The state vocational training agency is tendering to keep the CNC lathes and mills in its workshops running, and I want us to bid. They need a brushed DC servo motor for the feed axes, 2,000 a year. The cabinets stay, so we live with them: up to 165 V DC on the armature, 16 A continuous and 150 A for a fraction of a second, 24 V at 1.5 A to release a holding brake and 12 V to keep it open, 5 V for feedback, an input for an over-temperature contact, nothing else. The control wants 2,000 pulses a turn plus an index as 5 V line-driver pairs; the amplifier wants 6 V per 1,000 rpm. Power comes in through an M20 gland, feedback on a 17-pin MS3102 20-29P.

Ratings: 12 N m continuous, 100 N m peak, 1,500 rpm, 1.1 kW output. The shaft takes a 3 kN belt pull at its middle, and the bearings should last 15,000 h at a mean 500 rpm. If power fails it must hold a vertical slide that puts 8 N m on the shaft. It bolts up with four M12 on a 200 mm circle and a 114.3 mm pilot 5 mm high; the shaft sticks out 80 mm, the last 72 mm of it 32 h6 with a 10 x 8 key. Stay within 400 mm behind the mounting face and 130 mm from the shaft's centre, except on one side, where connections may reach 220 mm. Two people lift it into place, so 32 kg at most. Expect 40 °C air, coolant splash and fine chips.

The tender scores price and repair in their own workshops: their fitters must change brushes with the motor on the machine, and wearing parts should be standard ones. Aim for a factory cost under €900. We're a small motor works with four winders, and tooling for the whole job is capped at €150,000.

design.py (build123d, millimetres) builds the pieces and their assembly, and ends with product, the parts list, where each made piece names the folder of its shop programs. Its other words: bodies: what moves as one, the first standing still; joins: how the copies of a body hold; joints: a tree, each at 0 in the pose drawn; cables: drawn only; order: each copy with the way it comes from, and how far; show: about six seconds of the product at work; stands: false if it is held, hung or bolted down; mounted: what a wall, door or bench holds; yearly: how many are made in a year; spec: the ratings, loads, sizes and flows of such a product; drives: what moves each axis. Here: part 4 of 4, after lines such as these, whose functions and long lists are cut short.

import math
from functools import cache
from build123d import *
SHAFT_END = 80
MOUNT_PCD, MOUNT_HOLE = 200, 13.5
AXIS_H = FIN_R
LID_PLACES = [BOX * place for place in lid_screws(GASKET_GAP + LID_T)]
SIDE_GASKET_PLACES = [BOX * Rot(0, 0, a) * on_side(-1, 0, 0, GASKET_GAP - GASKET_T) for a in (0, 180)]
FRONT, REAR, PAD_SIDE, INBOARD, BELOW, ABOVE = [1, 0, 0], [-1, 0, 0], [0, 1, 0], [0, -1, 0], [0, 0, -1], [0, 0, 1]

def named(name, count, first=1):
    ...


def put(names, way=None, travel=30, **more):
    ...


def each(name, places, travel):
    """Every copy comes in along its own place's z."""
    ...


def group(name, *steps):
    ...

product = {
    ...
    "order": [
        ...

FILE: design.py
        *[put(named(f"Frame earth {part}", 2), PAD_SIDE, 100) for part in ("washer", "spring washer", "screw")],
        group("earth", put("Earth bolt-1"), put("Earth terminal-1", FRONT), put("Earth washer-1", FRONT)),
        put("@earth", path=[[-19, 0, 0], [0, 82, 0]]),
        *[put(part, FRONT, 16) for part in ("Earth locknut-1", "Earth washer-2", "Earth washer-3", "Earth nut-1")],
        put(["Armature block-1", *named("Armature stud", 2)], PAD_SIDE, 80),
        put(named("Block nut", 2), PAD_SIDE),
        *[put(named(f"Armature {part}", 2), PAD_SIDE) for part in ("lug", "washer", "spring washer", "nut")],
        put(["Terminal strip housing-1", "Terminal strip terminals-1"], PAD_SIDE, 80),
        put(named("Strip screw", 2), PAD_SIDE, 80),
        *each("Side gasket", SIDE_GASKET_PLACES, 10),
        put(named("Top gasket", 2), PAD_SIDE, 10),
        put("Box lid-1", PAD_SIDE, 90),
        *each("Lid screw", LID_PLACES, 8),
        put("Rating plate-1", INBOARD),
    ],
    "show": [{"move": {"shaft": 90}, "seconds": 1}, {"move": {"shaft": -90}, "seconds": 1.5}, {"move": {"shaft": 1080}, "seconds": 2.5}, {"move": {"shaft": 720}, "seconds": 1}],
    "stands": False,
    "mounted": ["Flange-1"],
    "spec": {
        "grams": 25000,
        "mates": [["Flange-1", f"PCD {MOUNT_PCD}"]],
        "volts": 165,
        "watts": 1100,
        "loads": [{"on": "Shaft-1", "newtons": 3000, "way": BELOW, "at": [SHAFT_END / 2, 0, AXIS_H]}, {"joint": "shaft", "newton_metres": 100}],
    },
}
